Builders of assembly and test machines pick up small round parts such as bearings, caps and bushes, and must set them down on centre. They need a compact air-driven gripper with three fingers that move in parallel and in step. It must grip a part from outside or inside, so both directions work under air. It rides on light arms, often several side by side, where every gram and millimetre costs cycle time.

The gripper replaces units on existing machines, so its connections are fixed. It mounts by its rear face only: three M3 threads for 6 mm of screw on a 29 mm circle, and a 12 h9 centring boss that enters a socket. Two M3 side ports take the air hoses. Each finger offers the jaw a seat 8 mm wide, a 3 h9 pin 2 mm high, and an M3 thread for 6 mm of screw, 6 mm outboard of the pin.

Buyers pay a premium price for accuracy and long running, and expect the gripper to be serviceable. The maker has CNC turning and milling, grinding and assembly in house, and regular suppliers for castings, mouldings, sheet and press work, printing, heat treatment and coatings.

| Target or limit | Value |
|---|---|
| Jaw pin circle, open / closed | 27 / 19 mm (4 mm per finger) |
| Grip per finger at 5 bar | 13 N |
| Workpiece | up to 0.13 kg |
| Gripping point above finger seats | up to 50 mm |
| Air, filtered, unlubricated | 1.5 to 6 bar |
| Rate | 180 cycles/min |
| Repeatability | 0.01 mm |
| Envelope, without jaws and fittings | 60 mm diameter, 52 mm high |
| Mass | 260 g at most |
| Ambient | 0 to 60 °C |
| Volume | 1,500 a year |

## Design

**What the jaws ask for**

A 0.13 kg part weighs 1.3 N. Three jaws at 13 N with a friction of 0.1 hold 3 × 13 × 0.1 = 3.9 N, which leaves about 2 g for upward acceleration. The hard case for the slides is a long jaw at 6 bar: about 17 N, 50 mm above the finger. The hard case for the drive is one blocked finger that takes the whole torque. At 180 cycles a minute, a full cycle has 333 ms.

**One drive for three fingers**

Three radial cylinders would be simple. A 6 mm bore gives 28 mm² × 0.5 MPa = 14 N before friction, but nothing keeps the fingers in step, so the part would not be centred.

A central piston with a wedge keeps them in step. A 20 mm piston gives 157 N at 5 bar, or 52 N a finger over a 45° wedge before friction. It has force to spare, but its wedge faces slide under load in every cycle. I choose a single vane that turns a flat cam, with a roller under each finger. The followers roll along their tracks, and three tracks milled in one setting keep the fingers together. The price is a vane that is harder to seal than a piston, and less spare force.

**Swing, torque and chamber size**

The cam moves each finger 4 mm in 85°, or 2.7 mm per radian. More swing would give more force, but at 100° the ends of neighbouring 5.1 mm tracks would run into each other. At 85° they leave a 1.7 mm web.

The chamber is 20 mm across and 12 mm high, round an 8.9 mm hub. At 5 bar it gives 0.5 × 12 × (10² − 4.45²) / 2 = 241 N mm. I estimate 70 N mm of seal drag, which leaves 171 N mm, or 171 / 3 / 2.7 = 21 N a finger. Cam and rollers may take over a third, so about 13.4 N reaches the jaw. An 18 mm chamber would give 184 N mm and roughly 9 N, which is too little.

**Keeping air on its own side of the vane**

The vane is part of a stainless 303 shaft, with soft nitrile moulded round it. A 0.3 mm lip is squeezed 0.15 mm against the chamber. The rubber continues as a cuff round each end of the hub, since air would otherwise pass there. A moulded acetal stopper with its own nitrile frame forms the fixed wall. Its two arms end the swing against 0.8 mm rubber pads on the vane, so the followers never hit a stop.

O-rings seal the shaft exits. A 22 × 1 O-ring seals the joint between the two halves, which meet metal to metal beside the chamber. At 6 bar the halves are pushed apart by 0.6 × π/4 × 24.1² = 274 N, or 18 MPa in three M3 bolts, against 640 MPa yield in class 8.8. A 0.4 mm throttle behind each port limits the speed.

**Cam and followers**

The tracks rise at 11 to 16°, so they drive in both directions. They run on 4° past each end, because the pads give. The cam is 2.5 mm wear steel at 450 HB. Its blank is laser cut, and tracks and bore are milled last, because hardening afterwards could warp them. It sits on three flats of the shaft and works in any of its three positions.

With one finger blocked at 6 bar, the follower carries 219 / 2.7 = 81 N radially, or 84 N square to the track. At 5.45 mm from the finger that bends the 3 mm pin to about 170 MPa, half the 340 MPa at which even normalised C45 yields; a normal grip at 6 bar brings a third of the 170 MPa. The same load puts 84 × 27.7 / 21.1 = 110 N on the front bearing, and the air on vane and hub adds up to 0.6 × 12 × 14.45 / 2 = 52 N. That makes 162 N against a static rating of 169 N, a thin margin that rests on the estimated seal drag: without drag it would be 198 N. A crash that forces one finger back against the air exceeds it: the follower then carries at least (289 + 70) / 2.7 = 133 N, which alone puts 133 × 27.7 / 21.1 = 175 N on the bearing.

**Fingers that do not tip**

A plain slide is cheaper. With 0.01 mm of play over a 14.5 mm finger, though, a jaw 55 mm above the slide moves nearly 0.04 mm. Crossed rollers can be preloaded to no play, and a 4 mm stroke needs no recirculation.

Each finger has two rows of six 2 mm rollers. A row rolls 2 mm, half the stroke, and has 2.5 mm free between its stops. The long-jaw moment is about 17 × 64 = 1.1 N m. Over 10 mm between end rollers and shared by two rows, that is 55 N at each row's end.

Fingers and guides are stainless 420, hardened and ground. The guide holder, of stainless 303, has a wall behind every guide. One guide of each pair bears on its wall, and two M2 set screws press the other onto its rollers.

**Light outside, hard inside**

The two actuator halves and the adaptor hold roughly 30 cm³ of metal. That is about 80 g in aluminium 6061; steel would add some 150 g and break the mass limit. At 1,500 a year they are turned from bar, then milled, drilled and hard anodised, which avoids casting tools and suits the fine bores.

Some pieces do justify tools. The 9,000 roller stops and 3,000 back-up rings are stamped. The stopper, with its groove and pegs, is injection moulded. The cover is drawn from 0.8 mm aluminium 5052 and pierced for the fingers.

Bearings, guide rollers, O-rings, dowels and screws are bought. There are no cables or sensors; hoses, valves and pressure switch are the user's.

**Assembly and service**

1. Dress the shaft with O-rings, back-up rings and bearings. Slide the stopper onto the hub and lower both into the rear half.
2. Close the body, then test for leaks and for starting at 1.5 bar.
3. Bolt on the adaptor, then spacer and cam.
4. Stack each finger with its rollers and guides, lower it into the holder, set the preload, then tighten the guide screws from below.
5. With the vane on its open stop and the fingers drawn out, lower the holder and bolt it down. The adaptor's rim centres it before the rollers reach the cam. Fit the cover.

The head comes off without opening the air chamber. To reset the preload the holder must be lifted, as the guide screws are underneath.

**Check against the brief**

- Stroke: 4 mm nominal. Track and roller play can take up to 0.14 mm under load, and the pads' give adds some back; to be measured.
- Grip: 13.4 N estimated against 13 N. The margin is thin; to be tested in both directions, also with long jaws.
- Workpiece: missed near 1.5 bar; at 5 bar the sum above holds, to be tested with the grip. Near 1.5 bar too little grip is left for 0.13 kg: (72 − 55) / 3 / 2.7 = 2.1 N a finger before cam losses, against 1.3 / (3 × 0.1) = 4.3 N just to hang. Question to the buyer, to be settled before release: may heavier parts have a higher lowest pressure, found by test, with a pressure switch that keeps the arm still below it?
- Gripping point at 50 mm: even 110 N on one roller, twice the load above, gives about 1,600 MPa on its 1.5 mm of contact, against 4,000 MPa for hardened races; stiffness to be tested.
- Air: at 1.5 bar the vane gives 72 N mm, and the seals need about 55 to start. Little is left for the slides, so this is the weakest point; to be tested, cold as well. The chamber is greased for unlubricated air.
- Rate: a stroke of 60 to 100 ms is estimated, so two fit in 333 ms; to be tested.
- Repeatability: to be tested.
- Envelope: met, 53 mm across and 46.5 mm high with boss and jaw pins, against 60 and 52 mm.
- Mass: met, as adding up the pieces gives about 236 g against 260 g; the design aimed at 225 g.
- Ambient: to be tested at both ends, mainly for seal drag.
- Long running: not shown. Bearing life must be worked out, and the wear of seals, tracks and rollers found in an endurance run.
- Connections: met. The M3 threads run 6.75 mm deep for 6 mm of screw, the jaw pin is 2.99 mm (h9 allows 2.975 to 3), and circle, boss, ports and seats have the brief's sizes.
- Volume: processes chosen for it. Price: not costed.

Two more open points and one danger remain. The small front bearing can be damaged by a crash that forces one finger back, so one with a higher static rating, and a seat to suit, must be designed in before release. The finger windows have no wipers, so the gripper belongs in clean surroundings; the buyer is still to be asked whether theirs are, and if not, wipers must be added. The grip is lost with the air, as the tracks do not lock, and a moving arm can then throw the part. The manual therefore calls for a pilot-operated check valve with a hand vent in each hose, fixed to the arm near the gripper, and for a pressure switch ahead of the 5/2 valve that stops the arm when the air fails. All of these are the user's, as the gripper ends at its two ports. Whether the vane's seals hold the trapped air until the arm stands still, and the start at 1.5 bar through the valves, are to be tested.

design.py (build123d, millimetres) builds the pieces and their assembly, and ends with product, the parts list, where each made piece names the folder of its shop programs. Its other words: bodies: what moves as one, the first standing still; joins: how the copies of a body hold; joints: a tree, each at 0 in the pose drawn; stops: copies that meet at the end of a range; couples: gears, screws, belts and cables; order: each copy with the way it comes from, and how far; show: about six seconds of the product at work; stands: false if it is held, hung or bolted down; mounted: what a wall, door or bench holds; yearly: how many are made in a year; spec: the ratings, loads, sizes and flows of such a product; turn: leaves its place by turning; drives: what moves each axis; tools: tool points with their payload. Part 1 of 2:

FILE: design.py
"""Three-finger air gripper, size 15: a vane actuator swings a cam that moves three fingers on crossed rollers."""
import math

from build123d import *


# Fingers and stroke
FINGERS = 3
ANGLES = [k * 360 / FINGERS for k in range(FINGERS)]
BETWEEN = 180 / FINGERS  # from a finger to the screws beside it
OPEN_R = 13.5
STROKE = 4
SWING = 85  # of vane and cam

# Heights above the mounting face
BOSS_H = 1.5
SEAM_Z = 10
ADAPTOR_Z = 20.5
COVER_Z = 30
TOP_Z = 41
FINGER_TOP_Z = 43
CHAMBER_Z = 11.5  # middle of the vane chamber
CAM_Z = 27.4
HOLDER_Z = 30.5
ROLLER_Z = 38.1

# ISO metric coarse threads: pitch, tap drill, clearance hole
PITCH = {1.6: 0.35, 2: 0.4, 2.5: 0.45, 3: 0.5}
TAP_DRILL = {1.6: 1.25, 2: 1.6, 2.5: 2.05, 3: 2.5}
CLEAR = {1.6: 1.8, 2: 2.4, 3: 3.4}
TAP_LEAD = 1.5  # pitches that a tap goes past the screw's tip
DRILL_POINT = 140
LEAD_IN = 0.3
EDGE = 0.2
SLIP = 0.04  # play of a pilot, a dowel or a running fit
PRESS = 0.01  # goes onto a pressed pin; pin and bore are ground within 0.002, and the seat is masked from the nickel

# Actuator housing
BODY_D = 34
BOSS_D = 12  # centring boss 12 h9 of the mounting face
BOLT_R = 14.5  # the mounting face's 3 x M3 on PCD 29, and the same on the front face
BOLT_M = 3
JOINT_R = 14.25  # the joint bolts' heads lie flush with the outside
JOINT_HOLE = 3.2  # close, as dowels locate the halves
NOTCH_W, NOTCH_H = 6, 3.5
MOUNT_DEPTH = 6  # for the user's screws
CHAMBER_D, CHAMBER_H, CHAMBER_CORNER = 20, 12, 1.5
CHAMBER_EDGE = 0.15  # a radius that the seals fill; their own round corners lead them in, as a chamfer here would pass air round the vane
RAMP_D, RAMP_H = 9.8, 1.1  # 20 degree lead-in of the shaft seals' bores, wider than the O-rings
JOINT_RING_BORE, JOINT_CORD = 22, 1  # O-ring 22 x 1
JOINT_GLAND_BORE, JOINT_GLAND_D, JOINT_GLAND_H = 21.4, 24.1, 0.8  # the halves meet metal to metal on both sides of it
RELIEF_D, RELIEF_H = 7.5, 0.2  # clears the bearings' inner rings
END_FLOAT = 0.02  # behind each bearing; each seat is bored within 0.01 of its joint face, so the vane stays centred
FRONT_BOSS_H = 4
STOPPER_ANGLE = ANGLES[1]  # the stopper stands between the ports
PORT_ANGLE, PORT_Z = 25, 6.5
PORT_M, PORT_DEPTH = 3, 3.8  # ports for M3 x 0.5 fittings
THROTTLE_D = 0.4  # a fixed throttle behind each port limits the vane's speed
SPOT_D, SPOT_R = 6, 16.5  # seat for a fitting's gasket
DOWEL_D, DOWEL_L, DOWEL_DEPTH, DOWEL_ROOM, DOWEL_DRILL, DOWEL_MOUTH = 2, 6, 3, 0.6, 1.8, 2.6  # m6, pressed into H7
JOINT_DOWEL_ANGLES, BODY_DOWEL_ANGLE = (90, -90), 30  # from the stopper
LABEL_FROM, LABEL_SPAN, LABEL_Z, LABEL_H, LABEL_T = 251, 101, 10.4, 8, 0.06

# Vane shaft; its heights count both ways from the middle of the chamber
SHAFT_D = 5
BEARING_D, BEARING_W, INNER_RING_D, OUTER_RING_BORE = 9, 2.5, 6.3, 7.7  # MR95
BEARING_PRESS = 0.005  # journals k5; the outer rings slide in H7
HUB_D, HUB_END, CUFF_END = 8.9, 5.5, 6.8  # a rubber cuff continues each end of the hub
CREST_FROM, CREST_TO = 0.1, 0.3  # depths in the ramp between which a cuff's narrow crest bears
CUFF_SQUEEZE = 0.08  # light, as air behind a cuff presses it harder onto its ramp
SHAFT_RING_BORE, SHAFT_CORD, LAND_D, GLAND_W = 6, 1.5, 6.35, 2  # O-ring 6 x 1.5 of 60 Shore A, squeezed 12%
BACKUP_D, BACKUP_BORE, BACKUP_T = 8.9, 6.55, 0.5
SHOULDER = CUFF_END + GLAND_W + BACKUP_T
SEAT = SHOULDER + BEARING_W
VANE_R, VANE_T, VANE_H, VANE_ROOT = 8.5, 3, 9, 3.2
SQUEEZE, LIP_W = 0.15, 0.3  # a narrow lip of 50 Shore A drags little
BUMPER_T, BUMPER_FROM, BUMPER_EDGE = 0.8, 5.5, 0.5  # a rubber pad on each side of the vane
FLAT_R, FLAT_L = 2, 2.5  # three flats drive and centre the cam; its tracks repeat with them, so it is timed in any of its three turns
CAM_SCREW_M, CAM_SCREW_L, CAM_SCREW_DEPTH = 2.5, 5, 5.2
WASHER_D, WASHER_BORE, WASHER_T = 6, 2.7, 0.5  # ISO 7089 M2.5
CLAMP_GAP = 0.3  # the shaft ends under the cam's face, so that the screw clamps

# Stopper and its seal
STOPPER_W, STOPPER_ROOT, STOPPER_BLEND, DRAFT = 6.6, 3, 0.3, 1  # the wall is a wedge, whose widths count at the bore and at the axis
STOPPER_GAP, STOPPER_END_GAP, STOPPER_CHAMFER, CUFF_RELIEF = 0.2, 0.15, 1.1, 0.5
ARM_R, ARM_T = 7.2, 3.2  # two arms end the vane's swing; the air passes on both sides of them
PEG_HOLE, PEG_D, PEG_H, PEG_DEPTH, PEG_ANGLES = 2.4, 2.2, 1.3, 1.5, (18, 100)
SEAL_T, SEAL_W, SEAL_CORNER, SEAL_BEAD, WEB_CORNER, GROOVE_W = 1.1, 1.2, 0.8, 0.45, 0.5, 1.4

# Adaptor
HEAD_D = 53
RIM_D, RIM_H = 50.8, 3.9  # centres the holder before the pin rollers enter the cam, and clears the drawn cover
POCKET_D, POCKET_Z = 37.5, 26  # room for the cam and the follower pins' heads
BOLT_BORE, BOLT_GRIP, BOLT_L, BOLT_DEPTH = 6, 3.2, 8, 5.6
JOINT_BOLT_L, JOINT_BOLT_DEPTH = 12, 6.5

# Cam and followers
CAM_D, CAM_T, CAM_FLAT_R, CAM_FLAT_ANGLE, CAM_CORNER = 36.5, 2.5, 16, -75, 3
TRACK_W, OVERRUN = 5.1, 4  # the tracks run on past the stroke by more degrees than the vane's pads give
CAM_BORE_CORNER = 1.1
SPACER_D, SPACER_BORE = 6.2, 5.1
PIN_ROLLER_D, PIN_ROLLER_BORE, PIN_ROLLER_H, PIN_ROLLER_GAP = 5, 3.05, 6.9, 0.1
PIN_D, JAW_PIN_H = 3, 2  # the jaw's locating pin is 3 h9
JAW_PIN_GRIP, FOLLOWER_GRIP, PIN_MOUTH, VENT_D = 3.7, 3.2, 3.3, 1.5  # the seats end short of the vees' roots
PIN_HEAD_D, PIN_HEAD_H, PIN_HEAD_LEAD = 4.4, 0.8, 0.5  # the head keeps the roller on, and leads it into its track

# Guide holder and guides
HOLDER_D, HOLDER_FLOOR = 49, 3.4
HOLDER_BOLT_R, HOLDER_DOWEL_ANGLE = 21.8, 88
WALL_BACK, SCALLOP_R = 13.6, 5.2  # from a finger's centre line to the back of its walls, and the corner between two walls
SLOT_GAP, CENTRE_HOLE = 0.3, 7  # a slot clears its pin roller all round
GUIDE_FROM, GUIDE_H, GUIDE_GAP = 5.3, 5.9, 0.2
GUIDE_L, GUIDE_W, GUIDE_MITRE = 18, 5, 1.5
GUIDE_M, GUIDE_SCREW_L, GUIDE_HOLE_X, GUIDE_HOLE_Y = 2, 5, 5, 3
GUIDE_BORE, GUIDE_BORE_H = 4.2, 2.2
PRELOAD_M, PRELOAD_L, PRELOAD_X, PRELOAD_GAP = 2, 4, 3, 0.2  # two set screws press one guide of each finger onto the rollers
ROLLER_D, ROLLER_L, ROLLERS = 2, 1.9, 6  # a row leaves 2.5 of free track between the stops, as it rolls half the stroke
ROOT_W, ROOT_R = 0.5, 1.5  # grinding relief in each vee, from the rollers' centre line

# Finger
FINGER_W, FINGER_IN, FINGER_OUT, FINGER_EDGE = 8, 5, 9.5, 0.3
FINGER_GAP = 0.2  # above the holder's floor
JAW_M, JAW_X = 3, 6  # M3 x 0.5 for the jaw
JAW_DEPTH = 6  # for the user's screw
STOP_T, STOP_W, STOP_FOOT, STOP_TOP, EAR_GAP, EAR_TIP, STOP_CORNER = 0.5, 7.7, 0.1, 4.8, 0.4, 0.8, 0.3
STOP_M, STOP_SCREW_L, STOP_Y, STOP_Z = 1.6, 3, 2.4, 1.6

# Cover
COVER_T, COVER_EDGE, SEAM_GAP = 0.8, 2, 0.15
WINDOW_W, WINDOW_IN, WINDOW_R, WINDOW_CORNER = 8.7, 4.1, 24.1, 0.3
COVER_SCREW_R, COVER_SINK_D = 14, 4.2
COVER_M, COVER_SCREW_L, COVER_DEPTH, COVER_HOLE, COVER_MOUTH = 2, 5, 5.2, 3.1, 2.9
SUNK_HEAD_D, SUNK_HEAD_RIM = 3.8, 0.1  # ISO 7046 M2

# Sizes that follow from those above
FLOOR_Z, ROOF_Z = CHAMBER_Z - CHAMBER_H / 2, CHAMBER_Z + CHAMBER_H / 2
FRONT_H = ADAPTOR_Z - SEAM_Z
REAR_SEAT_Z, FRONT_SEAT_Z = CHAMBER_Z - SEAT - END_FLOAT, CHAMBER_Z + SEAT + END_FLOAT
JOURNAL_D, CAM_END_D = SHAFT_D + BEARING_PRESS, SHAFT_D - SLIP
MOUNT_TAPPED = MOUNT_DEPTH + TAP_LEAD * PITCH[BOLT_M]
JAW_TAPPED = JAW_DEPTH + TAP_LEAD * PITCH[JAW_M]
STOP_TAPPED = STOP_SCREW_L - STOP_T + TAP_LEAD * PITCH[STOP_M]
PRESS_HOLE, SLIP_HOLE = (DOWEL_D, DOWEL_DEPTH), (DOWEL_D + SLIP, DOWEL_L - DOWEL_DEPTH + DOWEL_ROOM)  # a dowel's two holes
SHAFT_TOP = CAM_Z + CAM_T - CLAMP_GAP - CHAMBER_Z
SPACER_H = CAM_Z - CHAMBER_Z - SEAT
HOLDER_H = TOP_Z - COVER_T - HOLDER_Z
COVER_H = TOP_Z - COVER_Z - SEAM_GAP
GUIDE_Z = HOLDER_Z + HOLDER_FLOOR
GUIDE_X, GUIDE_Y = GUIDE_FROM + GUIDE_L / 2, FINGER_W / 2 + GUIDE_GAP
GUIDE_BACK = GUIDE_Y + GUIDE_W
FIXED_WALL, PRELOAD_WALL = -GUIDE_BACK, GUIDE_BACK + PRELOAD_GAP  # the two sides of a channel
FINGER_Z = GUIDE_Z + FINGER_GAP
FINGER_H = FINGER_TOP_Z - FINGER_Z
ROLLER_Y = (FINGER_W + GUIDE_GAP) / 2
VEE = ROLLER_D / math.sqrt(2)  # from the rollers' centre line to the apex of a vee
FOLLOWER_L = PIN_ROLLER_H + 2 * PIN_ROLLER_GAP  # of a follower pin, from the finger to the head
SLOT_X, SLOT_W = OPEN_R - STROKE / 2, PIN_ROLLER_D + 2 * SLOT_GAP
SLOT_L = STROKE + SLOT_W
ROLLER_PITCH = (FINGER_IN + FINGER_OUT) / ROLLERS
END_ANGLE = 180 - SWING / 2  # from the stopper's middle to the vane, at either end of its swing
VANE_ANGLE = STOPPER_ANGLE + END_ANGLE  # fingers open
BUMPER_W = VANE_T + 2 * BUMPER_T
THROTTLE_L = SPOT_R - CHAMBER_D / 2 + CHAMBER_CORNER / 3  # from a port's seat into the chamber

UP = (Align.CENTER, Align.CENTER, Align.MIN)
DOWN = (Align.CENTER, Align.CENTER, Align.MAX)


def polar(r, angle):
    return r * math.cos(math.radians(angle)), r * math.sin(math.radians(angle))


def point_h(d):
    """Height of a drill's point."""
    return d / 2 / math.tan(math.radians(DRILL_POINT / 2))


def drilled_depth(m, depth):
    """Depth of the tap drill's full diameter under a blind thread."""
    return depth + 1.8 * PITCH[m]


def mouth_d(m):
    """Diameter of the chamfer at the mouth of a thread."""
    return m + 0.6 * PITCH[m]


def half_section(corners):
    """Half the section of a round piece. A corner is (r, z), with a chamfer's size or a negative radius as a third number."""
    with BuildSketch(Plane.XZ) as sketch:
        with BuildLine():
            Polyline([c[:2] for c in corners], close=True)
        make_face()
        for r, z, size in (c for c in corners if len(c) == 3):
            corner = sketch.vertices().sort_by_distance((r, z, 0))[0]
            chamfer(corner, size) if size > 0 else fillet(corner, -size)
    return sketch.sketch


def drilled_hole(d, depth):
    """Cuts a blind hole with its point, down from each current location."""
    Cylinder(d / 2, depth, align=DOWN, mode=Mode.SUBTRACT)
    with Locations((0, 0, -depth)):
        Cone(0, d / 2, point_h(d), align=DOWN, mode=Mode.SUBTRACT)


def countersink(d, hole):
    """Cuts a 90 degree mouth at each current location."""
    Cone(hole / 2, d / 2, (d - hole) / 2, align=DOWN, mode=Mode.SUBTRACT)


def tapped_hole(m, depth, blind=True, mouth=None):
    """Cuts a thread at its major diameter, down from each current location."""
    if blind:
        drilled_hole(TAP_DRILL[m], drilled_depth(m, depth))
    Cylinder(m / 2, depth, align=DOWN, mode=Mode.SUBTRACT)
    countersink(mouth or mouth_d(m), m)


def dowel_hole(d, depth):
    """Cuts a blind reamed hole, down from each current location."""
    drilled_hole(DOWEL_DRILL, depth + DOWEL_ROOM)
    Cylinder(d / 2, depth, align=DOWN, mode=Mode.SUBTRACT)
    countersink(DOWEL_MOUTH, d)


def vee_section(y, z, way):
    """Section of a roller groove about the rollers' centre line (y, z); it cuts toward way."""
    flank = VEE - ROOT_W / 2
    half = [(0, VEE), (flank, ROOT_W / 2), (ROOT_R, ROOT_W / 2)]
    with BuildSketch(Plane.YZ) as sketch:
        with BuildLine():
            Polyline([(y + way * a, z + b) for a, b in half] + [(y + way * a, z - b) for a, b in half[::-1]], close=True)
        make_face()
    return sketch.sketch


def track_point(turn):
    """The place on the cam where the first finger's roller stands after that turn of the vane."""
    return polar(OPEN_R - STROKE * turn / SWING, -turn)


# The actuator. In both halves the stopper lies toward +X.

def peg_places():
    """The stopper has a peg at each side of its seal and near the end of each arm, above and below."""
    return [polar(ARM_R, side * angle) for side in (1, -1) for angle in PEG_ANGLES]


def make_rear_body():
    with BuildPart() as body:
        revolve(half_section([
            (0, -BOSS_H), (BOSS_D / 2, -BOSS_H, LEAD_IN), (BOSS_D / 2, 0), (BODY_D / 2, 0, EDGE), (BODY_D / 2, SEAM_Z, EDGE),
            (CHAMBER_D / 2, SEAM_Z, -CHAMBER_EDGE), (CHAMBER_D / 2, FLOOR_Z, -CHAMBER_CORNER), (RAMP_D / 2, FLOOR_Z),
            (BEARING_D / 2, FLOOR_Z - RAMP_H), (BEARING_D / 2, REAR_SEAT_Z), (RELIEF_D / 2, REAR_SEAT_Z),
            (RELIEF_D / 2, REAR_SEAT_Z - RELIEF_H), (0, REAR_SEAT_Z - RELIEF_H)]), Axis.Z)
        # O-ring groove and dowel holes in the joint face
        with BuildSketch(Plane.XY.offset(SEAM_Z)):
            Circle(JOINT_GLAND_D / 2)
            Circle(JOINT_GLAND_BORE / 2, mode=Mode.SUBTRACT)
        extrude(amount=-JOINT_GLAND_H, mode=Mode.SUBTRACT)
        with Locations(*[(*polar(BOLT_R, a), SEAM_Z) for a in JOINT_DOWEL_ANGLES]):
            dowel_hole(*PRESS_HOLE)
        # Notches and holes for the joint bolts
        with BuildSketch():
            with PolarLocations(JOINT_R + NOTCH_W / 2, FINGERS):
                SlotCenterToCenter(NOTCH_W, NOTCH_W)
        extrude(amount=NOTCH_H, mode=Mode.SUBTRACT)
        with PolarLocations(JOINT_R, FINGERS):
            Hole(JOINT_HOLE / 2)
        # Mounting threads
        with Locations(Rot(180, 0, 0)), PolarLocations(BOLT_R, FINGERS, BETWEEN):
            tapped_hole(BOLT_M, MOUNT_TAPPED)
        # Recesses for the stopper's pegs
        with Locations((0, 0, FLOOR_Z)), Locations(*peg_places()):
            drilled_hole(PEG_HOLE, PEG_DEPTH)
        # A port and its throttle on each side of the stopper's seal
        with Locations(*[Rot(0, 0, a) * Pos(SPOT_R, 0, PORT_Z) * Rot(0, 90, 0) for a in (PORT_ANGLE, -PORT_ANGLE)]):
            Cylinder(SPOT_D / 2, BODY_D / 2 - SPOT_R + 1, align=UP, mode=Mode.SUBTRACT)
            tapped_hole(PORT_M, PORT_DEPTH)
            Cylinder(THROTTLE_D / 2, THROTTLE_L, align=DOWN, mode=Mode.SUBTRACT)
    return body.part


def make_front_body():
    roof, seat, top = ROOF_Z - SEAM_Z, FRONT_SEAT_Z - SEAM_Z, FRONT_H + FRONT_BOSS_H
    with BuildPart() as body:
        revolve(half_section([
            (CHAMBER_D / 2, 0, -CHAMBER_EDGE), (BODY_D / 2, 0, EDGE), (BODY_D / 2, FRONT_H, EDGE),
            ((BOSS_D - SLIP) / 2, FRONT_H), ((BOSS_D - SLIP) / 2, top, LEAD_IN), (RELIEF_D / 2, top), (RELIEF_D / 2, seat),
            (BEARING_D / 2, seat), (BEARING_D / 2, roof + RAMP_H), (RAMP_D / 2, roof), (CHAMBER_D / 2, roof, -CHAMBER_CORNER)]), Axis.Z)
        # Threads and dowel holes in the joint face
        with Locations(Rot(180, 0, 0)), PolarLocations(JOINT_R, FINGERS):
            tapped_hole(BOLT_M, JOINT_BOLT_DEPTH)
        with Locations(*[Pos(*polar(BOLT_R, a)) * Rot(180, 0, 0) for a in JOINT_DOWEL_ANGLES]):
            dowel_hole(*SLIP_HOLE)
        # Threads and dowel hole for the adaptor
        with Locations((0, 0, FRONT_H)), PolarLocations(BOLT_R, FINGERS, BETWEEN):
            tapped_hole(BOLT_M, BOLT_DEPTH)
        with Locations((*polar(BOLT_R, BODY_DOWEL_ANGLE), FRONT_H)):
            dowel_hole(*SLIP_HOLE)
        # Recesses for the stopper's pegs
        with Locations(Pos(0, 0, roof) * Rot(180, 0, 0)), Locations(*peg_places()):
            drilled_hole(PEG_HOLE, PEG_DEPTH)
    return body.part


def vane_plan():
    """The vane, blended into the hub."""
    with BuildSketch() as plan:
        Circle(HUB_D / 2)
        Rectangle(VANE_R, VANE_T, align=(Align.MIN, Align.CENTER))
        fillet(plan.vertices().filter_by_position(Axis.X, 1, HUB_D / 2, inclusive=(True, False)), VANE_ROOT)
    return plan.sketch


def make_vane_shaft():
    with BuildPart() as shaft:
        revolve(half_section([
            (0, -SEAT), (JOURNAL_D / 2, -SEAT, LEAD_IN), (JOURNAL_D / 2, -SHOULDER), (LAND_D / 2, -SHOULDER, LEAD_IN),
            (LAND_D / 2, -HUB_END), (HUB_D / 2, -HUB_END), (HUB_D / 2, HUB_END), (LAND_D / 2, HUB_END),
            (LAND_D / 2, SHOULDER, LEAD_IN), (JOURNAL_D / 2, SHOULDER), (JOURNAL_D / 2, SEAT - EDGE),
            (CAM_END_D / 2, SEAT), (CAM_END_D / 2, SHAFT_TOP, LEAD_IN), (0, SHAFT_TOP)]), Axis.Z)
        extrude(vane_plan(), VANE_H / 2, both=True)
        # Flats and thread for the cam
        with Locations((0, 0, SHAFT_TOP)), PolarLocations(FLAT_R - SLIP / 2, FINGERS, BETWEEN):
            Box(SHAFT_D, SHAFT_D, FLAT_L, align=(Align.MIN, Align.CENTER, Align.MAX), mode=Mode.SUBTRACT)
        with Locations((0, 0, SHAFT_TOP)):
            tapped_hole(CAM_SCREW_M, CAM_SCREW_DEPTH)
    return shaft.part


def make_vane_seal(shrink=0):
    """Nitrile bonded round the vane and the hub's ends; lip and cuffs stand proud of the chamber by their squeeze, and the mould adds the shrink."""
    squeeze = SQUEEZE + shrink
    crest = [(RAMP_D / 2 + CUFF_SQUEEZE + shrink - depth * (RAMP_D - BEARING_D) / 2 / RAMP_H, CHAMBER_H / 2 + depth) for depth in (CREST_FROM, CREST_TO)]
    cuff = [(0, HUB_END), (HUB_D / 2, HUB_END), *crest, (HUB_D / 2, CUFF_END), (0, CUFF_END)]
    with BuildPart() as seal:
        with BuildSketch(Plane.XZ) as side:
            Rectangle(CHAMBER_D / 2 + squeeze, CHAMBER_H + 2 * squeeze, align=(Align.MIN, Align.CENTER))
            fillet(side.vertices().group_by(Axis.X)[-1], CHAMBER_CORNER + squeeze)
        extrude(amount=VANE_T / 2, both=True)
        chamfer([e for f in seal.faces().filter_by(Axis.Y) for e in f.edges() if e.center().X > 1], (VANE_T - LIP_W) / 2)
        # The pads that meet the stopper's arms
        with BuildSketch(Plane.XZ):
            with Locations((BUMPER_FROM, 0)):
                RectangleRounded(VANE_R + BUMPER_EDGE - BUMPER_FROM, VANE_H + 2 * BUMPER_EDGE, BUMPER_EDGE, align=(Align.MIN, Align.CENTER))
        extrude(amount=BUMPER_W / 2, both=True)
        chamfer(seal.edges().group_by(Axis.Y)[0] + seal.edges().group_by(Axis.Y)[-1], EDGE)
        # The cuffs fill the ramps, and shut the way round the hub's ends from one room to the other
        for way in (1, -1):
            revolve(half_section([(r, way * z) for r, z in cuff]), Axis.Z)
        # Room for the shaft
        extrude(vane_plan(), VANE_H / 2, both=True, mode=Mode.SUBTRACT)
        Cylinder(HUB_D / 2, 2 * HUB_END, mode=Mode.SUBTRACT)
        Hole(LAND_D / 2)
    return seal.part


def stopper_web():
    """The stopper's section at the floor of its groove, which is also the opening of its seal."""
    inner, outer = HUB_D / 2 - SQUEEZE + SEAL_W, CHAMBER_D / 2 + SQUEEZE - SEAL_W
    with BuildSketch(Plane.XZ) as sketch:
        with Locations(((inner + outer) / 2, 0)):
            RectangleRounded(outer - inner, CHAMBER_H + 2 * (SQUEEZE - SEAL_W), WEB_CORNER)
    return sketch.sketch


def stopper_plan():
    """The stopper at half its height: a wall from hub to bore, and two arms whose ends lie on the vane's pads."""
    apex = BUMPER_W / 2 / math.sin(math.radians(SWING / 2))
    x, y = polar(CHAMBER_D, END_ANGLE)
    with BuildSketch() as plan:
        Circle(CHAMBER_D / 2 - STOPPER_GAP)
        Circle(HUB_D / 2 + STOPPER_GAP, mode=Mode.SUBTRACT)
        Polygon((0, -STOPPER_ROOT / 2), (CHAMBER_D / 2, -STOPPER_W / 2), (CHAMBER_D / 2, STOPPER_W / 2), (0, STOPPER_ROOT / 2), align=None, mode=Mode.INTERSECT)
        with BuildSketch():
            Circle(ARM_R + ARM_T / 2)
            Circle(ARM_R - ARM_T / 2, mode=Mode.SUBTRACT)
            Polygon((apex, 0), (apex + x, y), (apex + x, -y), align=None, mode=Mode.SUBTRACT)
        fillet(plan.vertices().filter_by(lambda v: abs(v.Y) > 1), STOPPER_BLEND)
    return plan.sketch


def make_stopper():
    """The wall between the two rooms. Its arms leave the vane only its swing, so the vane goes in one way only."""
    inner, outer, end = HUB_D / 2 + STOPPER_GAP, CHAMBER_D / 2 - STOPPER_GAP, CHAMBER_H / 2 - STOPPER_END_GAP
    wide = GROOVE_W / 2 + end * math.tan(math.radians(DRAFT))
    with BuildPart() as stopper:
        # The draft also crowns the arms' ends, which lets the air in behind a pad
        extrude(stopper_plan(), end, dir=(0, 0, 1))
        draft(stopper.faces().sort_by(Axis.Z)[1:-1], Plane.XY, DRAFT)
        mirror(about=Plane.XY)
        # Room for the cuffs and for the chamber's corners
        for z, way in ((end, 1), (-end, -1)):
            revolve(half_section([(inner + CUFF_RELIEF, z), (0, z), (0, z - way * (inner + CUFF_RELIEF))]), Axis.Z, mode=Mode.SUBTRACT)
            revolve(half_section([(outer - STOPPER_CHAMFER, z), (outer, z), (outer, z - way * STOPPER_CHAMFER)]), Axis.Z, mode=Mode.SUBTRACT)
        # Groove for the seal
        with BuildSketch(Plane.YZ):
            Polygon((wide, -end), (GROOVE_W / 2, 0), (wide, end), (-wide, end), (-GROOVE_W / 2, 0), (-wide, -end), align=None)
        extrude(amount=CHAMBER_D, mode=Mode.SUBTRACT)
        extrude(stopper_web(), GROOVE_W, both=True)
        fillet(stopper.edges(Select.NEW), EDGE)
        # Pegs
        with Locations(*peg_places()):
            Cylinder(PEG_D / 2, 2 * (end + PEG_H))
        fillet(stopper.edges(Select.NEW), EDGE)
        chamfer(stopper.edges().group_by(Axis.Z)[0] + stopper.edges().group_by(Axis.Z)[-1], LEAD_IN)
    return stopper.part


def make_stopper_seal():
    """A nitrile frame whose bead seals against hub, floor, wall and roof."""
    with BuildPart() as seal:
        with BuildSketch(Plane.XZ) as frame:
            with Locations((HUB_D / 2 - SQUEEZE, 0)):
                Rectangle((CHAMBER_D - HUB_D) / 2 + 2 * SQUEEZE, CHAMBER_H + 2 * SQUEEZE, align=(Align.MIN, Align.CENTER))
            fillet(frame.vertices().group_by(Axis.X)[-1], CHAMBER_CORNER + SQUEEZE)
            fillet(frame.vertices().group_by(Axis.X)[0], SEAL_CORNER)
        extrude(amount=SEAL_T / 2, both=True)
        fillet([e for f in seal.faces().filter_by(Axis.Y) for e in f.edges()], SEAL_BEAD)
        extrude(stopper_web(), SEAL_T, both=True, mode=Mode.SUBTRACT)
    return seal.part


def make_backup_ring():
    with BuildPart() as ring:
        Cylinder(BACKUP_D / 2, BACKUP_T, align=UP)
        Hole(BACKUP_BORE / 2)
    return ring.part


# The head

def make_adaptor():
    shoulder, seat, pocket = COVER_Z - ADAPTOR_Z, HOLDER_Z - ADAPTOR_Z, POCKET_Z - ADAPTOR_Z
    with BuildPart() as adaptor:
        revolve(half_section([
            (BOSS_D / 2, 0, LEAD_IN), (HEAD_D / 2, 0, LEAD_IN), (HEAD_D / 2, shoulder, EDGE), (RIM_D / 2, shoulder),
            (RIM_D / 2, shoulder + RIM_H, LEAD_IN), (HOLDER_D / 2, shoulder + RIM_H, LEAD_IN), (HOLDER_D / 2, seat),
            (POCKET_D / 2, seat, EDGE), (POCKET_D / 2, pocket), (BOSS_D / 2, pocket, EDGE)]), Axis.Z)
        # Counterbores for the bolts into the actuator
        with Locations((0, 0, pocket)), PolarLocations(BOLT_R, FINGERS, BETWEEN):
            CounterBoreHole(CLEAR[BOLT_M] / 2, BOLT_BORE / 2, pocket - BOLT_GRIP)
        # Threads for the guide holder
        with Locations((0, 0, seat)), PolarLocations(HOLDER_BOLT_R, FINGERS, BETWEEN):
            tapped_hole(BOLT_M, BOLT_DEPTH)
        # Dowels toward the holder and toward the actuator
        with Locations(Pos(*polar(HOLDER_BOLT_R, HOLDER_DOWEL_ANGLE), seat), Pos(*polar(BOLT_R, STOPPER_ANGLE + BODY_DOWEL_ANGLE)) * Rot(180, 0, 0)):
            dowel_hole(*PRESS_HOLE)
    return adaptor.part


def cam_outline():
    with BuildSketch() as sketch:
        Circle(CAM_D / 2)
        with PolarLocations(CAM_FLAT_R, FINGERS, CAM_FLAT_ANGLE):
            Rectangle(CAM_D, CAM_D, align=(Align.MIN, Align.CENTER), mode=Mode.SUBTRACT)
        fillet(sketch.vertices().filter_by(lambda v: abs(v.Y) > 0.1), CAM_CORNER)
    return sketch.sketch


def cam_track():
    """An even spiral, followed by two arcs."""
    with BuildSketch() as sketch:
        with BuildLine() as centre:
            outer = ThreePointArc(track_point(-OVERRUN), track_point(SWING / 4), track_point(SWING / 2))
            TangentArc(outer @ 1, track_point(SWING + OVERRUN), tangent=outer % 1)
        SlotArc(centre.wire(), TRACK_W)
    return sketch.sketch


def cam_bore():
    """Its sides lie on the shaft's three flats."""
    with BuildSketch() as sketch:
        RegularPolygon(FLAT_R, FINGERS, major_radius=False)
        fillet(sketch.vertices(), CAM_BORE_CORNER)
    return sketch.sketch.rotate(Axis.Z, VANE_ANGLE)


def make_cam():
    with BuildPart() as cam:
        extrude(cam_outline(), CAM_T)
        for angle in ANGLES:
            extrude(cam_track().rotate(Axis.Z, angle), CAM_T, dir=(0, 0, 1), mode=Mode.SUBTRACT)
        extrude(cam_bore(), CAM_T, mode=Mode.SUBTRACT)
    return cam.part


def make_cam_spacer():
    with BuildPart() as spacer:
        Cylinder(SPACER_D / 2, SPACER_H, align=UP)
        Hole(SPACER_BORE / 2)
    return spacer.part


def guide_screw_places():
    """The four guide screws of the first channel."""
    return [(GUIDE_X + x, y * (GUIDE_Y + GUIDE_HOLE_Y)) for x in (-GUIDE_HOLE_X, GUIDE_HOLE_X) for y in (1, -1)]


def preload_screw_places():
    """The two set screws of the first channel, along it."""
    return [GUIDE_X - PRELOAD_X, GUIDE_X + PRELOAD_X]


def channel_section():
    """A channel, with a lead-in at the top of each wall."""
    with BuildSketch(Plane.YZ) as sketch:
        Polygon((FIXED_WALL, HOLDER_FLOOR), (PRELOAD_WALL, HOLDER_FLOOR), (PRELOAD_WALL, HOLDER_H - LEAD_IN), (PRELOAD_WALL + LEAD_IN, HOLDER_H),
                (FIXED_WALL - LEAD_IN, HOLDER_H), (FIXED_WALL, HOLDER_H - LEAD_IN), align=None)
    return sketch.sketch


def scallop_corners(back, length):
    """A vee about +X, whose sides lie at that distance from two fingers' centre lines."""
    apex, (x, y) = back / math.sin(math.radians(BETWEEN)), polar(length, BETWEEN)
    return [(apex + x, y), (apex, 0), (apex + x, -y)]


def make_guide_holder():
    with BuildPart() as holder:
        Cylinder((HOLDER_D - SLIP) / 2, HOLDER_H, align=UP)
        chamfer(holder.edges().filter_by(GeomType.CIRCLE), LEAD_IN)
        # Three channels whose walls back the guides, and a scallop behind the walls for each bolt
        with BuildSketch(Plane.XY.offset(HOLDER_FLOOR), mode=Mode.PRIVATE) as scallop:
            Polygon(*scallop_corners(WALL_BACK, HOLDER_D / 2), align=None)
            fillet(scallop.vertices().sort_by(Axis.X)[0], SCALLOP_R)
        for angle in ANGLES:
            extrude(channel_section().rotate(Axis.Z, angle), HOLDER_D, dir=polar(1, angle), mode=Mode.SUBTRACT)
            extrude(scallop.sketch.rotate(Axis.Z, angle + BETWEEN), HOLDER_H, dir=(0, 0, 1), mode=Mode.SUBTRACT)
        # Threads for the set screws, level with the rollers
        with PolarLocations(0, FINGERS), Locations(*[Pos(x, WALL_BACK + EDGE, ROLLER_Z - HOLDER_Z) * Rot(-90, 0, 0) for x in preload_screw_places()]):
            tapped_hole(PRELOAD_M, WALL_BACK + EDGE - GUIDE_BACK, blind=False, mouth=mouth_d(PRELOAD_M) + 2 * EDGE)
        # Slots that the pin rollers pass through, and room for the cam's screw
        with BuildSketch():
            with PolarLocations(SLOT_X, FINGERS):
                SlotOverall(SLOT_L, SLOT_W)
            Circle(CENTRE_HOLE / 2)
        extrude(amount=HOLDER_FLOOR, mode=Mode.SUBTRACT)
        # The guides are screwed on from behind
        with Locations(Rot(180, 0, 0)), PolarLocations(0, FINGERS), Locations(*guide_screw_places()):
            CounterBoreHole(CLEAR[GUIDE_M] / 2, GUIDE_BORE / 2, GUIDE_BORE_H, HOLDER_FLOOR)
        with PolarLocations(HOLDER_BOLT_R, FINGERS, BETWEEN):
            Hole(CLEAR[BOLT_M] / 2)
        with Locations(Pos(*polar(HOLDER_BOLT_R, HOLDER_DOWEL_ANGLE)) * Rot(180, 0, 0)):
            dowel_hole(*SLIP_HOLE)
        with Locations((0, 0, HOLDER_H)), PolarLocations(COVER_SCREW_R, FINGERS, BETWEEN):
            tapped_hole(COVER_M, COVER_DEPTH, mouth=COVER_MOUTH)
    return holder.part


def make_guide():
    """The same from both ends, so that one piece serves both sides of a finger."""
    with BuildPart() as guide:
        Box(GUIDE_L, GUIDE_W, GUIDE_H, align=(Align.CENTER, Align.MIN, Align.MIN))
        chamfer(guide.edges().filter_by(Axis.Z).group_by(Axis.Y)[-1], GUIDE_MITRE)
        extrude(vee_section(ROLLER_Y - GUIDE_Y, ROLLER_Z - GUIDE_Z, 1), GUIDE_L, both=True, mode=Mode.SUBTRACT)
        with Locations(*[Pos(x, GUIDE_HOLE_Y) * Rot(180, 0, 0) for x in (GUIDE_HOLE_X, -GUIDE_HOLE_X)]):
            tapped_hole(GUIDE_M, GUIDE_H, blind=False)
    return guide.part


def make_finger():
    """Its origin lies on the pins' axis; +X points outward."""
    with BuildPart() as finger:
        with Locations((-FINGER_IN, 0)):
            Box(FINGER_IN + FINGER_OUT, FINGER_W, FINGER_H, align=(Align.MIN, Align.CENTER, Align.MIN))
        chamfer(finger.edges().filter_by(Axis.Z), FINGER_EDGE)
        chamfer(finger.edges().group_by(Axis.Z)[-1], FINGER_EDGE)
        for side in (1, -1):
            extrude(vee_section(side * ROLLER_Y, ROLLER_Z - FINGER_Z, -side), 2 * FINGER_OUT, both=True, mode=Mode.SUBTRACT)
        # Seats for the jaw pin and the follower pin; the pins bottom on a vented web, which ties the vees' roots together
        for mouth, depth in ((Pos(0, 0, FINGER_H), JAW_PIN_GRIP), (Rot(180, 0, 0), FOLLOWER_GRIP)):
            with Locations(mouth):
                Cylinder(PIN_D / 2, depth, align=DOWN, mode=Mode.SUBTRACT)
                countersink(PIN_MOUTH, PIN_D)
        Hole(VENT_D / 2)
        with Locations((JAW_X, 0, FINGER_H)):
            tapped_hole(JAW_M, JAW_TAPPED)
        # Threads for the roller stops
        with Locations(*[Pos(x, y, STOP_Z) * Rot(0, math.copysign(90, x), 0) for x in (FINGER_OUT, -FINGER_IN) for y in (STOP_Y, -STOP_Y)]):
            tapped_hole(STOP_M, STOP_TAPPED)
    return finger.part


def stop_corners():
    """Outline of a roller stop, whose ears reach into the guides' vees."""
    middle, reach = ROLLER_Z - FINGER_Z, ROLLER_Y + VEE - EAR_GAP
    half = [(STOP_W / 2, STOP_FOOT), (STOP_W / 2, middle - reach + STOP_W / 2), (reach - EAR_TIP / 2, middle - EAR_TIP / 2),
            (reach - EAR_TIP / 2, middle + EAR_TIP / 2), (reach - STOP_TOP + middle, STOP_TOP)]
    return half + [(-x, y) for x, y in half[::-1]]


def make_roller_stop():
    with BuildPart() as stop:
        with BuildSketch() as plate:
            Polygon(*stop_corners(), align=None)
            fillet(plate.vertices(), STOP_CORNER)
            with Locations((STOP_Y, STOP_Z), (-STOP_Y, STOP_Z)):
                Circle(CLEAR[STOP_M] / 2, mode=Mode.SUBTRACT)
        extrude(amount=STOP_T)
    return stop.part


def make_jaw_pin():
    """Its origin lies in the finger's top face."""
    with BuildPart() as pin:
        revolve(half_section([
            (0, -JAW_PIN_GRIP), ((PIN_D + PRESS) / 2, -JAW_PIN_GRIP, LEAD_IN), ((PIN_D + PRESS) / 2, -EDGE),
            ((PIN_D - PRESS) / 2, 0), ((PIN_D - PRESS) / 2, JAW_PIN_H, EDGE), (0, JAW_PIN_H)]), Axis.Z)
    return pin.part


def make_follower_pin():
    """Its origin lies in the finger's underside."""
    shank, tip = (PIN_D + PRESS) / 2, -FOLLOWER_L - PIN_HEAD_H
    with BuildPart() as pin:
        revolve(half_section([
            (0, tip), (PIN_HEAD_D / 2, tip, PIN_HEAD_LEAD), (PIN_HEAD_D / 2, -FOLLOWER_L), (shank, -FOLLOWER_L),
            (shank, FOLLOWER_GRIP, LEAD_IN), (0, FOLLOWER_GRIP)]), Axis.Z)
    return pin.part


def make_pin_roller():
    """It is captive between the finger and its pin's head."""
    with BuildPart() as roller:
        revolve(half_section([
            (PIN_ROLLER_BORE / 2, 0, EDGE), (PIN_ROLLER_D / 2, 0, LEAD_IN), (PIN_ROLLER_D / 2, PIN_ROLLER_H, LEAD_IN),
            (PIN_ROLLER_BORE / 2, PIN_ROLLER_H, EDGE)]), Axis.Z)
    return roller.part


def cover_window():
    with BuildSketch() as sketch:
        with Locations((WINDOW_IN, 0)):
            Rectangle(HEAD_D, WINDOW_W, align=(Align.MIN, Align.CENTER))
        Circle(WINDOW_R, mode=Mode.INTERSECT)
        fillet(sketch.vertices().filter_by(lambda v: abs(v.Y) > 1), WINDOW_CORNER)
    return sketch.sketch


def make_cover():
    inside, under = HEAD_D / 2 - COVER_T, COVER_H - COVER_T
    with BuildPart() as cover:
        revolve(half_section([
            (inside, 0), (HEAD_D / 2, 0), (HEAD_D / 2, COVER_H, -COVER_EDGE), (0, COVER_H), (0, under),
            (inside, under, COVER_T - COVER_EDGE)]), Axis.Z)
        for angle in ANGLES:
            extrude(cover_window().rotate(Axis.Z, angle), COVER_H, mode=Mode.SUBTRACT)
        with Locations((0, 0, COVER_H)), PolarLocations(COVER_SCREW_R, FINGERS, BETWEEN):
            CounterSinkHole(COVER_HOLE / 2, COVER_SINK_D / 2, counter_sink_angle=90)
    return cover.part


# Bought parts

def make_cap_screw(m, length):
    """ISO 4762."""
    head, key = {2: (3.8, 1.5), 2.5: (4.5, 2), 3: (5.5, 2.5)}[m]
    with BuildPart() as screw:
        revolve(half_section([(0, -length), (m / 2, -length, 0.12 * m), (m / 2, 0), (head / 2, 0), (head / 2, m, 0.09 * m), (0, m)]), Axis.Z)
        with BuildSketch(Plane.XY.offset(m)):
            RegularPolygon(key / 2, 6, major_radius=False)
        extrude(amount=-0.55 * m, mode=Mode.SUBTRACT)
    return screw.part


def cross_recess(across, depth, wing):
    """The room of a cross recess, down from z = 0."""
    with BuildPart(mode=Mode.PRIVATE) as cutter:
        with BuildSketch():
            Rectangle(across, wing)
            Rectangle(wing, across)
            RegularPolygon(1.3 * wing, 4)
        extrude(amount=-depth)
        Cone(0.7 * wing, across / 2, depth, align=DOWN, mode=Mode.INTERSECT)
    return cutter.part


def make_stop_screw():
    """ISO 7045 M1.6."""
    with BuildPart() as screw:
        revolve(half_section([(0, -STOP_SCREW_L), (STOP_M / 2, -STOP_SCREW_L, 0.2), (STOP_M / 2, 0), (1.6, 0), (1.6, 1.3, -0.7), (0, 1.3)]), Axis.Z)
        add(Pos(0, 0, 1.3) * cross_recess(1.7, 0.8, 0.35), mode=Mode.SUBTRACT)
    return screw.part


def make_cover_screw():
    """ISO 7046 M2; its origin lies in the top of the head."""
    neck = -SUNK_HEAD_RIM - (SUNK_HEAD_D - COVER_M) / 2
    with BuildPart() as screw:
        revolve(half_section([
            (0, -COVER_SCREW_L), (COVER_M / 2, -COVER_SCREW_L, 0.2), (COVER_M / 2, neck),
            (SUNK_HEAD_D / 2, -SUNK_HEAD_RIM), (SUNK_HEAD_D / 2, 0), (0, 0)]), Axis.Z)
        add(cross_recess(2.1, 1.1, 0.4), mode=Mode.SUBTRACT)
    return screw.part


def make_preload_screw():
    """ISO 4026 M2; its origin lies in its top face."""
    with BuildPart() as screw:
        revolve(half_section([(0, -PRELOAD_L), (PRELOAD_M / 2, -PRELOAD_L, 0.24), (PRELOAD_M / 2, 0), (0, 0)]), Axis.Z)
        with BuildSketch():
            RegularPolygon(0.45, 6, major_radius=False)
        extrude(amount=-1.5, mode=Mode.SUBTRACT)
    return screw.part


def make_washer():
    with BuildPart() as washer:
        Cylinder(WASHER_D / 2, WASHER_T, align=UP)
        Hole(WASHER_BORE / 2)
    return washer.part


def make_dowel():
    with BuildPart() as dowel:
        Cylinder(DOWEL_D / 2, DOWEL_L, align=UP)
        chamfer(dowel.edges().filter_by(GeomType.CIRCLE), EDGE)
    return dowel.part


def make_o_ring(bore, cord):
    with BuildPart() as ring:
        Torus((bore + cord) / 2, cord / 2)
    return ring.part


def make_bearing_inner():
    with BuildPart() as ring:
        revolve(half_section([(SHAFT_D / 2, 0, 0.15), (INNER_RING_D / 2, 0), (INNER_RING_D / 2, BEARING_W), (SHAFT_D / 2, BEARING_W, 0.15)]), Axis.Z)
    return ring.part


def make_bearing_outer():
    """The outer ring, with the band of balls and cage."""
    race, balls, side = OUTER_RING_BORE / 2, INNER_RING_D / 2 + 0.02, 0.5
    with BuildPart() as ring:
        revolve(half_section([
            (race, 0), (BEARING_D / 2, 0, EDGE), (BEARING_D / 2, BEARING_W, EDGE), (race, BEARING_W), (race, BEARING_W - side),
            (balls, BEARING_W - side), (balls, side), (race, side)]), Axis.Z)
    return ring.part


def make_guide_roller():
    with BuildPart() as roller:
        Cylinder(ROLLER_D / 2, ROLLER_L)
        chamfer(roller.edges().filter_by(GeomType.CIRCLE), 0.1)
    return roller.part


def make_label():
    with BuildPart() as label:
        revolve(half_section([(BODY_D / 2, 0), (BODY_D / 2 + LABEL_T, 0), (BODY_D / 2 + LABEL_T, LABEL_H), (BODY_D / 2, LABEL_H)]), Axis.Z, LABEL_SPAN)
    return label.part


def at(z, angle=0, x=0, y=0):
    """A place z above the mounting face, in the frame of a finger that points along angle."""
    return Rot(0, 0, angle) * Pos(x, y, BOSS_H + z)

if __name__ == "__main__":
    finger, guide, stop, jaw_pin, follower_pin = make_finger(), make_guide(), make_roller_stop(), make_jaw_pin(), make_follower_pin()
    pin_roller, roller, backup, dowel = make_pin_roller(), make_guide_roller(), make_backup_ring(), make_dowel()
    inner_ring, outer_ring, shaft_o_ring = make_bearing_inner(), make_bearing_outer(), make_o_ring(SHAFT_RING_BORE, SHAFT_CORD)
    joint_bolt, bolt, guide_screw = make_cap_screw(BOLT_M, JOINT_BOLT_L), make_cap_screw(BOLT_M, BOLT_L), make_cap_screw(GUIDE_M, GUIDE_SCREW_L)
    stop_screw, cover_screw, preload_screw = make_stop_screw(), make_cover_screw(), make_preload_screw()
    flipped = Rot(180, 0, 0)
    bearing_heights = (CHAMBER_Z - SEAT, CHAMBER_Z + SHOULDER)
    finger_ends = [at(FINGER_Z, a, OPEN_R + x) * Rot(0, 0, math.copysign(90, x)) * Rot(90, 0, 0) for a in ANGLES for x in (-FINGER_IN, FINGER_OUT)]
    row = [(OPEN_R - FINGER_IN + (k + 0.5) * ROLLER_PITCH, 45 * (-1) ** k) for k in range(ROLLERS)]
    screw_top = TOP_Z - (COVER_SINK_D - SUNK_HEAD_D) / 2 + SUNK_HEAD_RIM
    assembly = Compound(children=[
        at(0, STOPPER_ANGLE) * make_rear_body(),  # Rear body-1
        at(SEAM_Z, STOPPER_ANGLE) * make_front_body(),  # Front body-1
        at(CHAMBER_Z, VANE_ANGLE) * make_vane_shaft(),  # Vane shaft-1
        at(CHAMBER_Z, VANE_ANGLE) * make_vane_seal(),  # Vane seal-1
        at(CHAMBER_Z, STOPPER_ANGLE) * make_stopper(),  # Stopper-1
        at(CHAMBER_Z, STOPPER_ANGLE) * make_stopper_seal(),  # Stopper seal-1
        *[at(z) * outer_ring for z in bearing_heights],  # Bearing outer ring
        *[at(z) * inner_ring for z in bearing_heights],  # Bearing inner ring
        *[at(z) * backup for z in (CHAMBER_Z - SHOULDER, CHAMBER_Z + SHOULDER - BACKUP_T)],  # Back-up ring
        *[at(CHAMBER_Z + way * (CUFF_END + GLAND_W / 2)) * shaft_o_ring for way in (-1, 1)],  # Shaft O-ring
        at(SEAM_Z - JOINT_GLAND_H / 2) * make_o_ring(JOINT_RING_BORE, JOINT_CORD),  # Joint O-ring-1
        *[at(SEAM_Z - DOWEL_DEPTH, STOPPER_ANGLE + a, BOLT_R) * dowel for a in JOINT_DOWEL_ANGLES],  # Joint dowel
        *[at(NOTCH_H, a, JOINT_R) * flipped * joint_bolt for a in ANGLES],  # Joint bolt
        at(LABEL_Z, LABEL_FROM) * make_label(),  # Label-1
        at(ADAPTOR_Z) * make_adaptor(),  # Adaptor-1
        at(ADAPTOR_Z + DOWEL_DEPTH - DOWEL_L, STOPPER_ANGLE + BODY_DOWEL_ANGLE, BOLT_R) * dowel,  # Dowel-1
        at(HOLDER_Z - DOWEL_DEPTH, HOLDER_DOWEL_ANGLE, HOLDER_BOLT_R) * dowel,  # Dowel-2
        *[at(ADAPTOR_Z + BOLT_GRIP, a + BETWEEN, BOLT_R) * bolt for a in ANGLES],  # Adaptor bolt
        at(CHAMBER_Z + SEAT) * make_cam_spacer(),  # Cam spacer-1
        at(CAM_Z) * make_cam(),  # Cam-1
        at(CAM_Z + CAM_T) * make_washer(),  # Cam washer-1
        at(CAM_Z + CAM_T + WASHER_T) * make_cap_screw(CAM_SCREW_M, CAM_SCREW_L),  # Cam screw-1
        at(HOLDER_Z) * make_guide_holder(),  # Guide holder-1
        *[at(GUIDE_Z, a + BETWEEN, HOLDER_BOLT_R) * bolt for a in ANGLES],  # Holder bolt
        *[at(GUIDE_Z, a, GUIDE_X) * Rot(0, 0, turn) * Pos(0, GUIDE_Y) * guide for a in ANGLES for turn in (0, 180)],  # Guide
        *[at(HOLDER_Z + GUIDE_BORE_H, a, x, y) * flipped * guide_screw for a in ANGLES for x, y in guide_screw_places()],  # Guide screw
        *[at(ROLLER_Z, a, x, GUIDE_BACK + PRELOAD_L) * Rot(-90, 0, 0) * preload_screw for a in ANGLES for x in preload_screw_places()],  # Preload screw
        *[at(ROLLER_Z, a, x, y) * Rot(tilt, 0, 0) * roller for a in ANGLES for x, tilt in row for y in (ROLLER_Y, -ROLLER_Y)],  # Guide roller
        *[at(FINGER_Z, a, OPEN_R) * finger for a in ANGLES],  # Finger
        *[at(FINGER_TOP_Z, a, OPEN_R) * jaw_pin for a in ANGLES],  # Jaw pin
        *[at(FINGER_Z, a, OPEN_R) * follower_pin for a in ANGLES],  # Follower pin
        *[at(FINGER_Z - PIN_ROLLER_GAP - PIN_ROLLER_H, a, OPEN_R) * pin_roller for a in ANGLES],  # Pin roller
        *[end * stop for end in finger_ends],  # Roller stop
        *[end * Pos(y, STOP_Z, STOP_T) * stop_screw for end in finger_ends for y in (STOP_Y, -STOP_Y)],  # Stop screw
        at(COVER_Z + SEAM_GAP) * make_cover(),  # Cover-1
        *[at(screw_top, a + BETWEEN, COVER_SCREW_R) * Rot(0, 0, -a) * cover_screw for a in ANGLES],  # Cover screw
    ])


def copies(name, count, first=1):
    return [f"{name}-{first + k}" for k in range(count)]


def spot(z, angle=0, r=0):
    """A point of the product, z above the mounting face."""
    return [*polar(r, angle), BOSS_H + z]


def outward(angle):
    return [*polar(1, angle), 0]


def put(names, way=(0, 0, 1), travel=20):
    return {"put": [names] if isinstance(names, str) else names, "from": list(way), "travel": travel}


def thread(m, start, end, male=False):
    return {"male": male, "d": m, "pitch": PITCH[m], "from": list(start), "to": list(end)}


def finger_parts(k):
    return [f"Finger-{k}", f"Jaw pin-{k}", f"Follower pin-{k}", *copies("Roller stop", 2, 2 * k - 1), *copies("Stop screw", 4, 4 * k - 3)]


def guide_rollers(k):
    return copies("Guide roller", 2 * ROLLERS, 2 * ROLLERS * (k - 1) + 1)


def bearing_steps(k, way):
    """One end of the shaft is dressed; the bearing is pressed on by its inner ring."""
    return [put(f"Shaft O-ring-{k}", way), put(f"Back-up ring-{k}", way), put([f"Bearing outer ring-{k}", f"Bearing inner ring-{k}"], way)]


def slide_steps(k, angle):
    """A slide is stacked on its side, each roller laid into an open, greased vee, and is lowered into the holder by pins in its guides' threads.
    The set screws then press the rollers and the other guide against the fixed wall, and the guide screws are tightened last."""
    out, back, side, rollers = outward(angle), outward(angle + 180), outward(angle + 90), guide_rollers(k)
    return [
        {"group": f"slide {k}", "steps": [
            put(f"Guide-{2 * k}"), put(rollers[1::2], side),
            {"group": f"finger {k}", "steps": [
                put(f"Finger-{k}"), put(f"Jaw pin-{k}"),
                {"group": f"follower {k}", "steps": [put(f"Follower pin-{k}"), put(f"Pin roller-{k}")]},
                put(f"@follower {k}", BELOW),
                put(f"Roller stop-{2 * k - 1}", back), put(copies("Stop screw", 2, 4 * k - 3), back),
                put(f"Roller stop-{2 * k}", out), put(copies("Stop screw", 2, 4 * k - 1), out)]},
            put(f"@finger {k}", side), put(rollers[::2], side), put(f"Guide-{2 * k - 1}", side)]},
        put(f"@slide {k}"),
        put(copies("Preload screw", 2, 2 * k - 1), side),
        put(copies("Guide screw", 4, 4 * k - 3), BELOW)]


ABOVE, BELOW = (0, 0, 1), (0, 0, -1)
EACH = list(enumerate(ANGLES, 1))
ALUMINIUM, ANODISED, STAINLESS, HARDENED = "aluminium 6061-T6", "#cfcfcc anodised aluminium", "stainless steel", "#aaa5a3 stainless steel"
BEARING = {"bought": "ball bearing MR95, 5 x 9 x 2.5", "material": "bearing steel 100Cr6", "finish": "steel"}
RATED_BAR, MOST_BAR, GRIP_NEWTONS = 5, 6, 13
TORQUE_PER_BAR = 0.1 * CHAMBER_H * (CHAMBER_D ** 2 - HUB_D ** 2) / 8 / 1000  # N m
SEAL_DRAG = 0.07  # N m at 5 bar, with a friction of 0.3; it is 0.055 at the start, which 1.3 bar overcomes
VANE_SPEED = 2000  # degrees a second, as the throttles let the air out
RATED_TORQUE, PEAK_TORQUE = (round(bar * TORQUE_PER_BAR - SEAL_DRAG, 3) for bar in (RATED_BAR, MOST_BAR))
JAW_REACH = 50  # from the finger's top to where a long jaw grips
A2 = {"material": "stainless steel 304", "finish": STAINLESS}

# At 5 bar the vane gives 0.24 N m and its seals leave 0.171, or 21 N a finger; cam and rollers take over a third, which leaves 13.4 N.
# A stroke takes 0.06 to 0.1 s, and ends with about 3 mJ, which the vane's pad gives to the stopper; no follower meets a stop.
# The only supply is air at 1.5 to 6 bar, from the user's 5/2 valve: the port at +25 degrees closes, the other opens;
# this version has no electrics. Chamber, tracks and rollers are greased, and every screw is set with medium thread locker.
product = {
    "name": "Three-finger air gripper with vane drive, size 15",
    "yearly": 1500,
    "pieces": {
        "Rear body": {"folder": "rear_body", "material": ALUMINIUM, "finish": ANODISED},
        "Front body": {"folder": "front_body", "material": ALUMINIUM, "finish": ANODISED},
        "Vane shaft": {"folder": "vane_shaft", "material": "stainless steel 303", "finish": STAINLESS},
        "Vane seal": {"folder": "vane_seal", "material": "rubber NBR", "finish": "black rubber"},
        "Stopper": {"folder": "stopper", "material": "acetal (POM)", "finish": "white plastic"},
        "Stopper seal": {"folder": "stopper_seal", "material": "rubber NBR", "finish": "black rubber"},
        "Back-up ring": {"folder": "backup_ring", "material": "stainless steel 304", "finish": STAINLESS},
        "Adaptor": {"folder": "adaptor", "material": ALUMINIUM, "finish": ANODISED},
        "Cam": {"folder": "cam", "material": "wear steel 450 HB", "finish": "blackened steel"},
        "Cam spacer": {"folder": "cam_spacer", "material": "stainless steel 303", "finish": STAINLESS},
        "Guide holder": {"folder": "guide_holder", "material": "stainless steel 303", "finish": STAINLESS},
        "Guide": {"folder": "guide", "material": "stainless steel 420", "finish": HARDENED},
        "Finger": {"folder": "finger", "material": "stainless steel 420", "finish": HARDENED},
        "Roller stop": {"folder": "roller_stop", "material": "stainless steel 304", "finish": STAINLESS},
        "Jaw pin": {"folder": "jaw_pin", "material": "steel C45", "finish": "nickel"},
        "Follower pin": {"folder": "follower_pin", "material": "steel C45", "finish": "nickel"},
        "Pin roller": {"folder": "pin_roller", "material": "stainless steel 420", "finish": STAINLESS},
        "Cover": {"folder": "cover", "material": "aluminium 5052-H32", "finish": ANODISED},
        "Bearing outer ring": {**BEARING, "grams": 0.4},
        "Bearing inner ring": {**BEARING, "grams": 0.2},
        "Guide roller": {"bought": "cylindrical roller 2 x 1.9, hardened stainless, graded", "material": "stainless steel 420", "finish": STAINLESS},
        "Shaft O-ring": {"bought": f"ORING {SHAFT_RING_BORE}x{SHAFT_CORD}", "material": "rubber NBR"},
        "Joint O-ring": {"bought": f"ORING {JOINT_RING_BORE}x{JOINT_CORD}", "material": "rubber NBR"},
        "Joint bolt": {"bought": f"ISO4762 M{BOLT_M}x{JOINT_BOLT_L}", "material": "alloy steel 42CrMo4", "finish": "#b5af9b zinc steel"},
        "Adaptor bolt": {"bought": f"ISO4762 M{BOLT_M}x{BOLT_L}", **A2},
        "Holder bolt": {"bought": f"ISO4762 M{BOLT_M}x{BOLT_L}", **A2},
        "Guide screw": {"bought": f"ISO4762 M{GUIDE_M}x{GUIDE_SCREW_L}", **A2},
        "Preload screw": {"bought": f"ISO4026 M{PRELOAD_M}x{PRELOAD_L}", **A2},
        "Cam screw": {"bought": f"ISO4762 M{CAM_SCREW_M}x{CAM_SCREW_L}", **A2},
        "Cam washer": {"bought": f"ISO7089 M{CAM_SCREW_M}", **A2},
        "Stop screw": {"bought": f"ISO7045 M{STOP_M}x{STOP_SCREW_L}", **A2},
        "Cover screw": {"bought": "countersunk cross-recess screw ISO 7046 M2 x 5, stainless", "material": "stainless steel 304",
                        "finish": "#bdb6a8 stainless steel", "threads": [thread(COVER_M, (0, 0, -1), (0, 0, -COVER_SCREW_L), male=True)]},
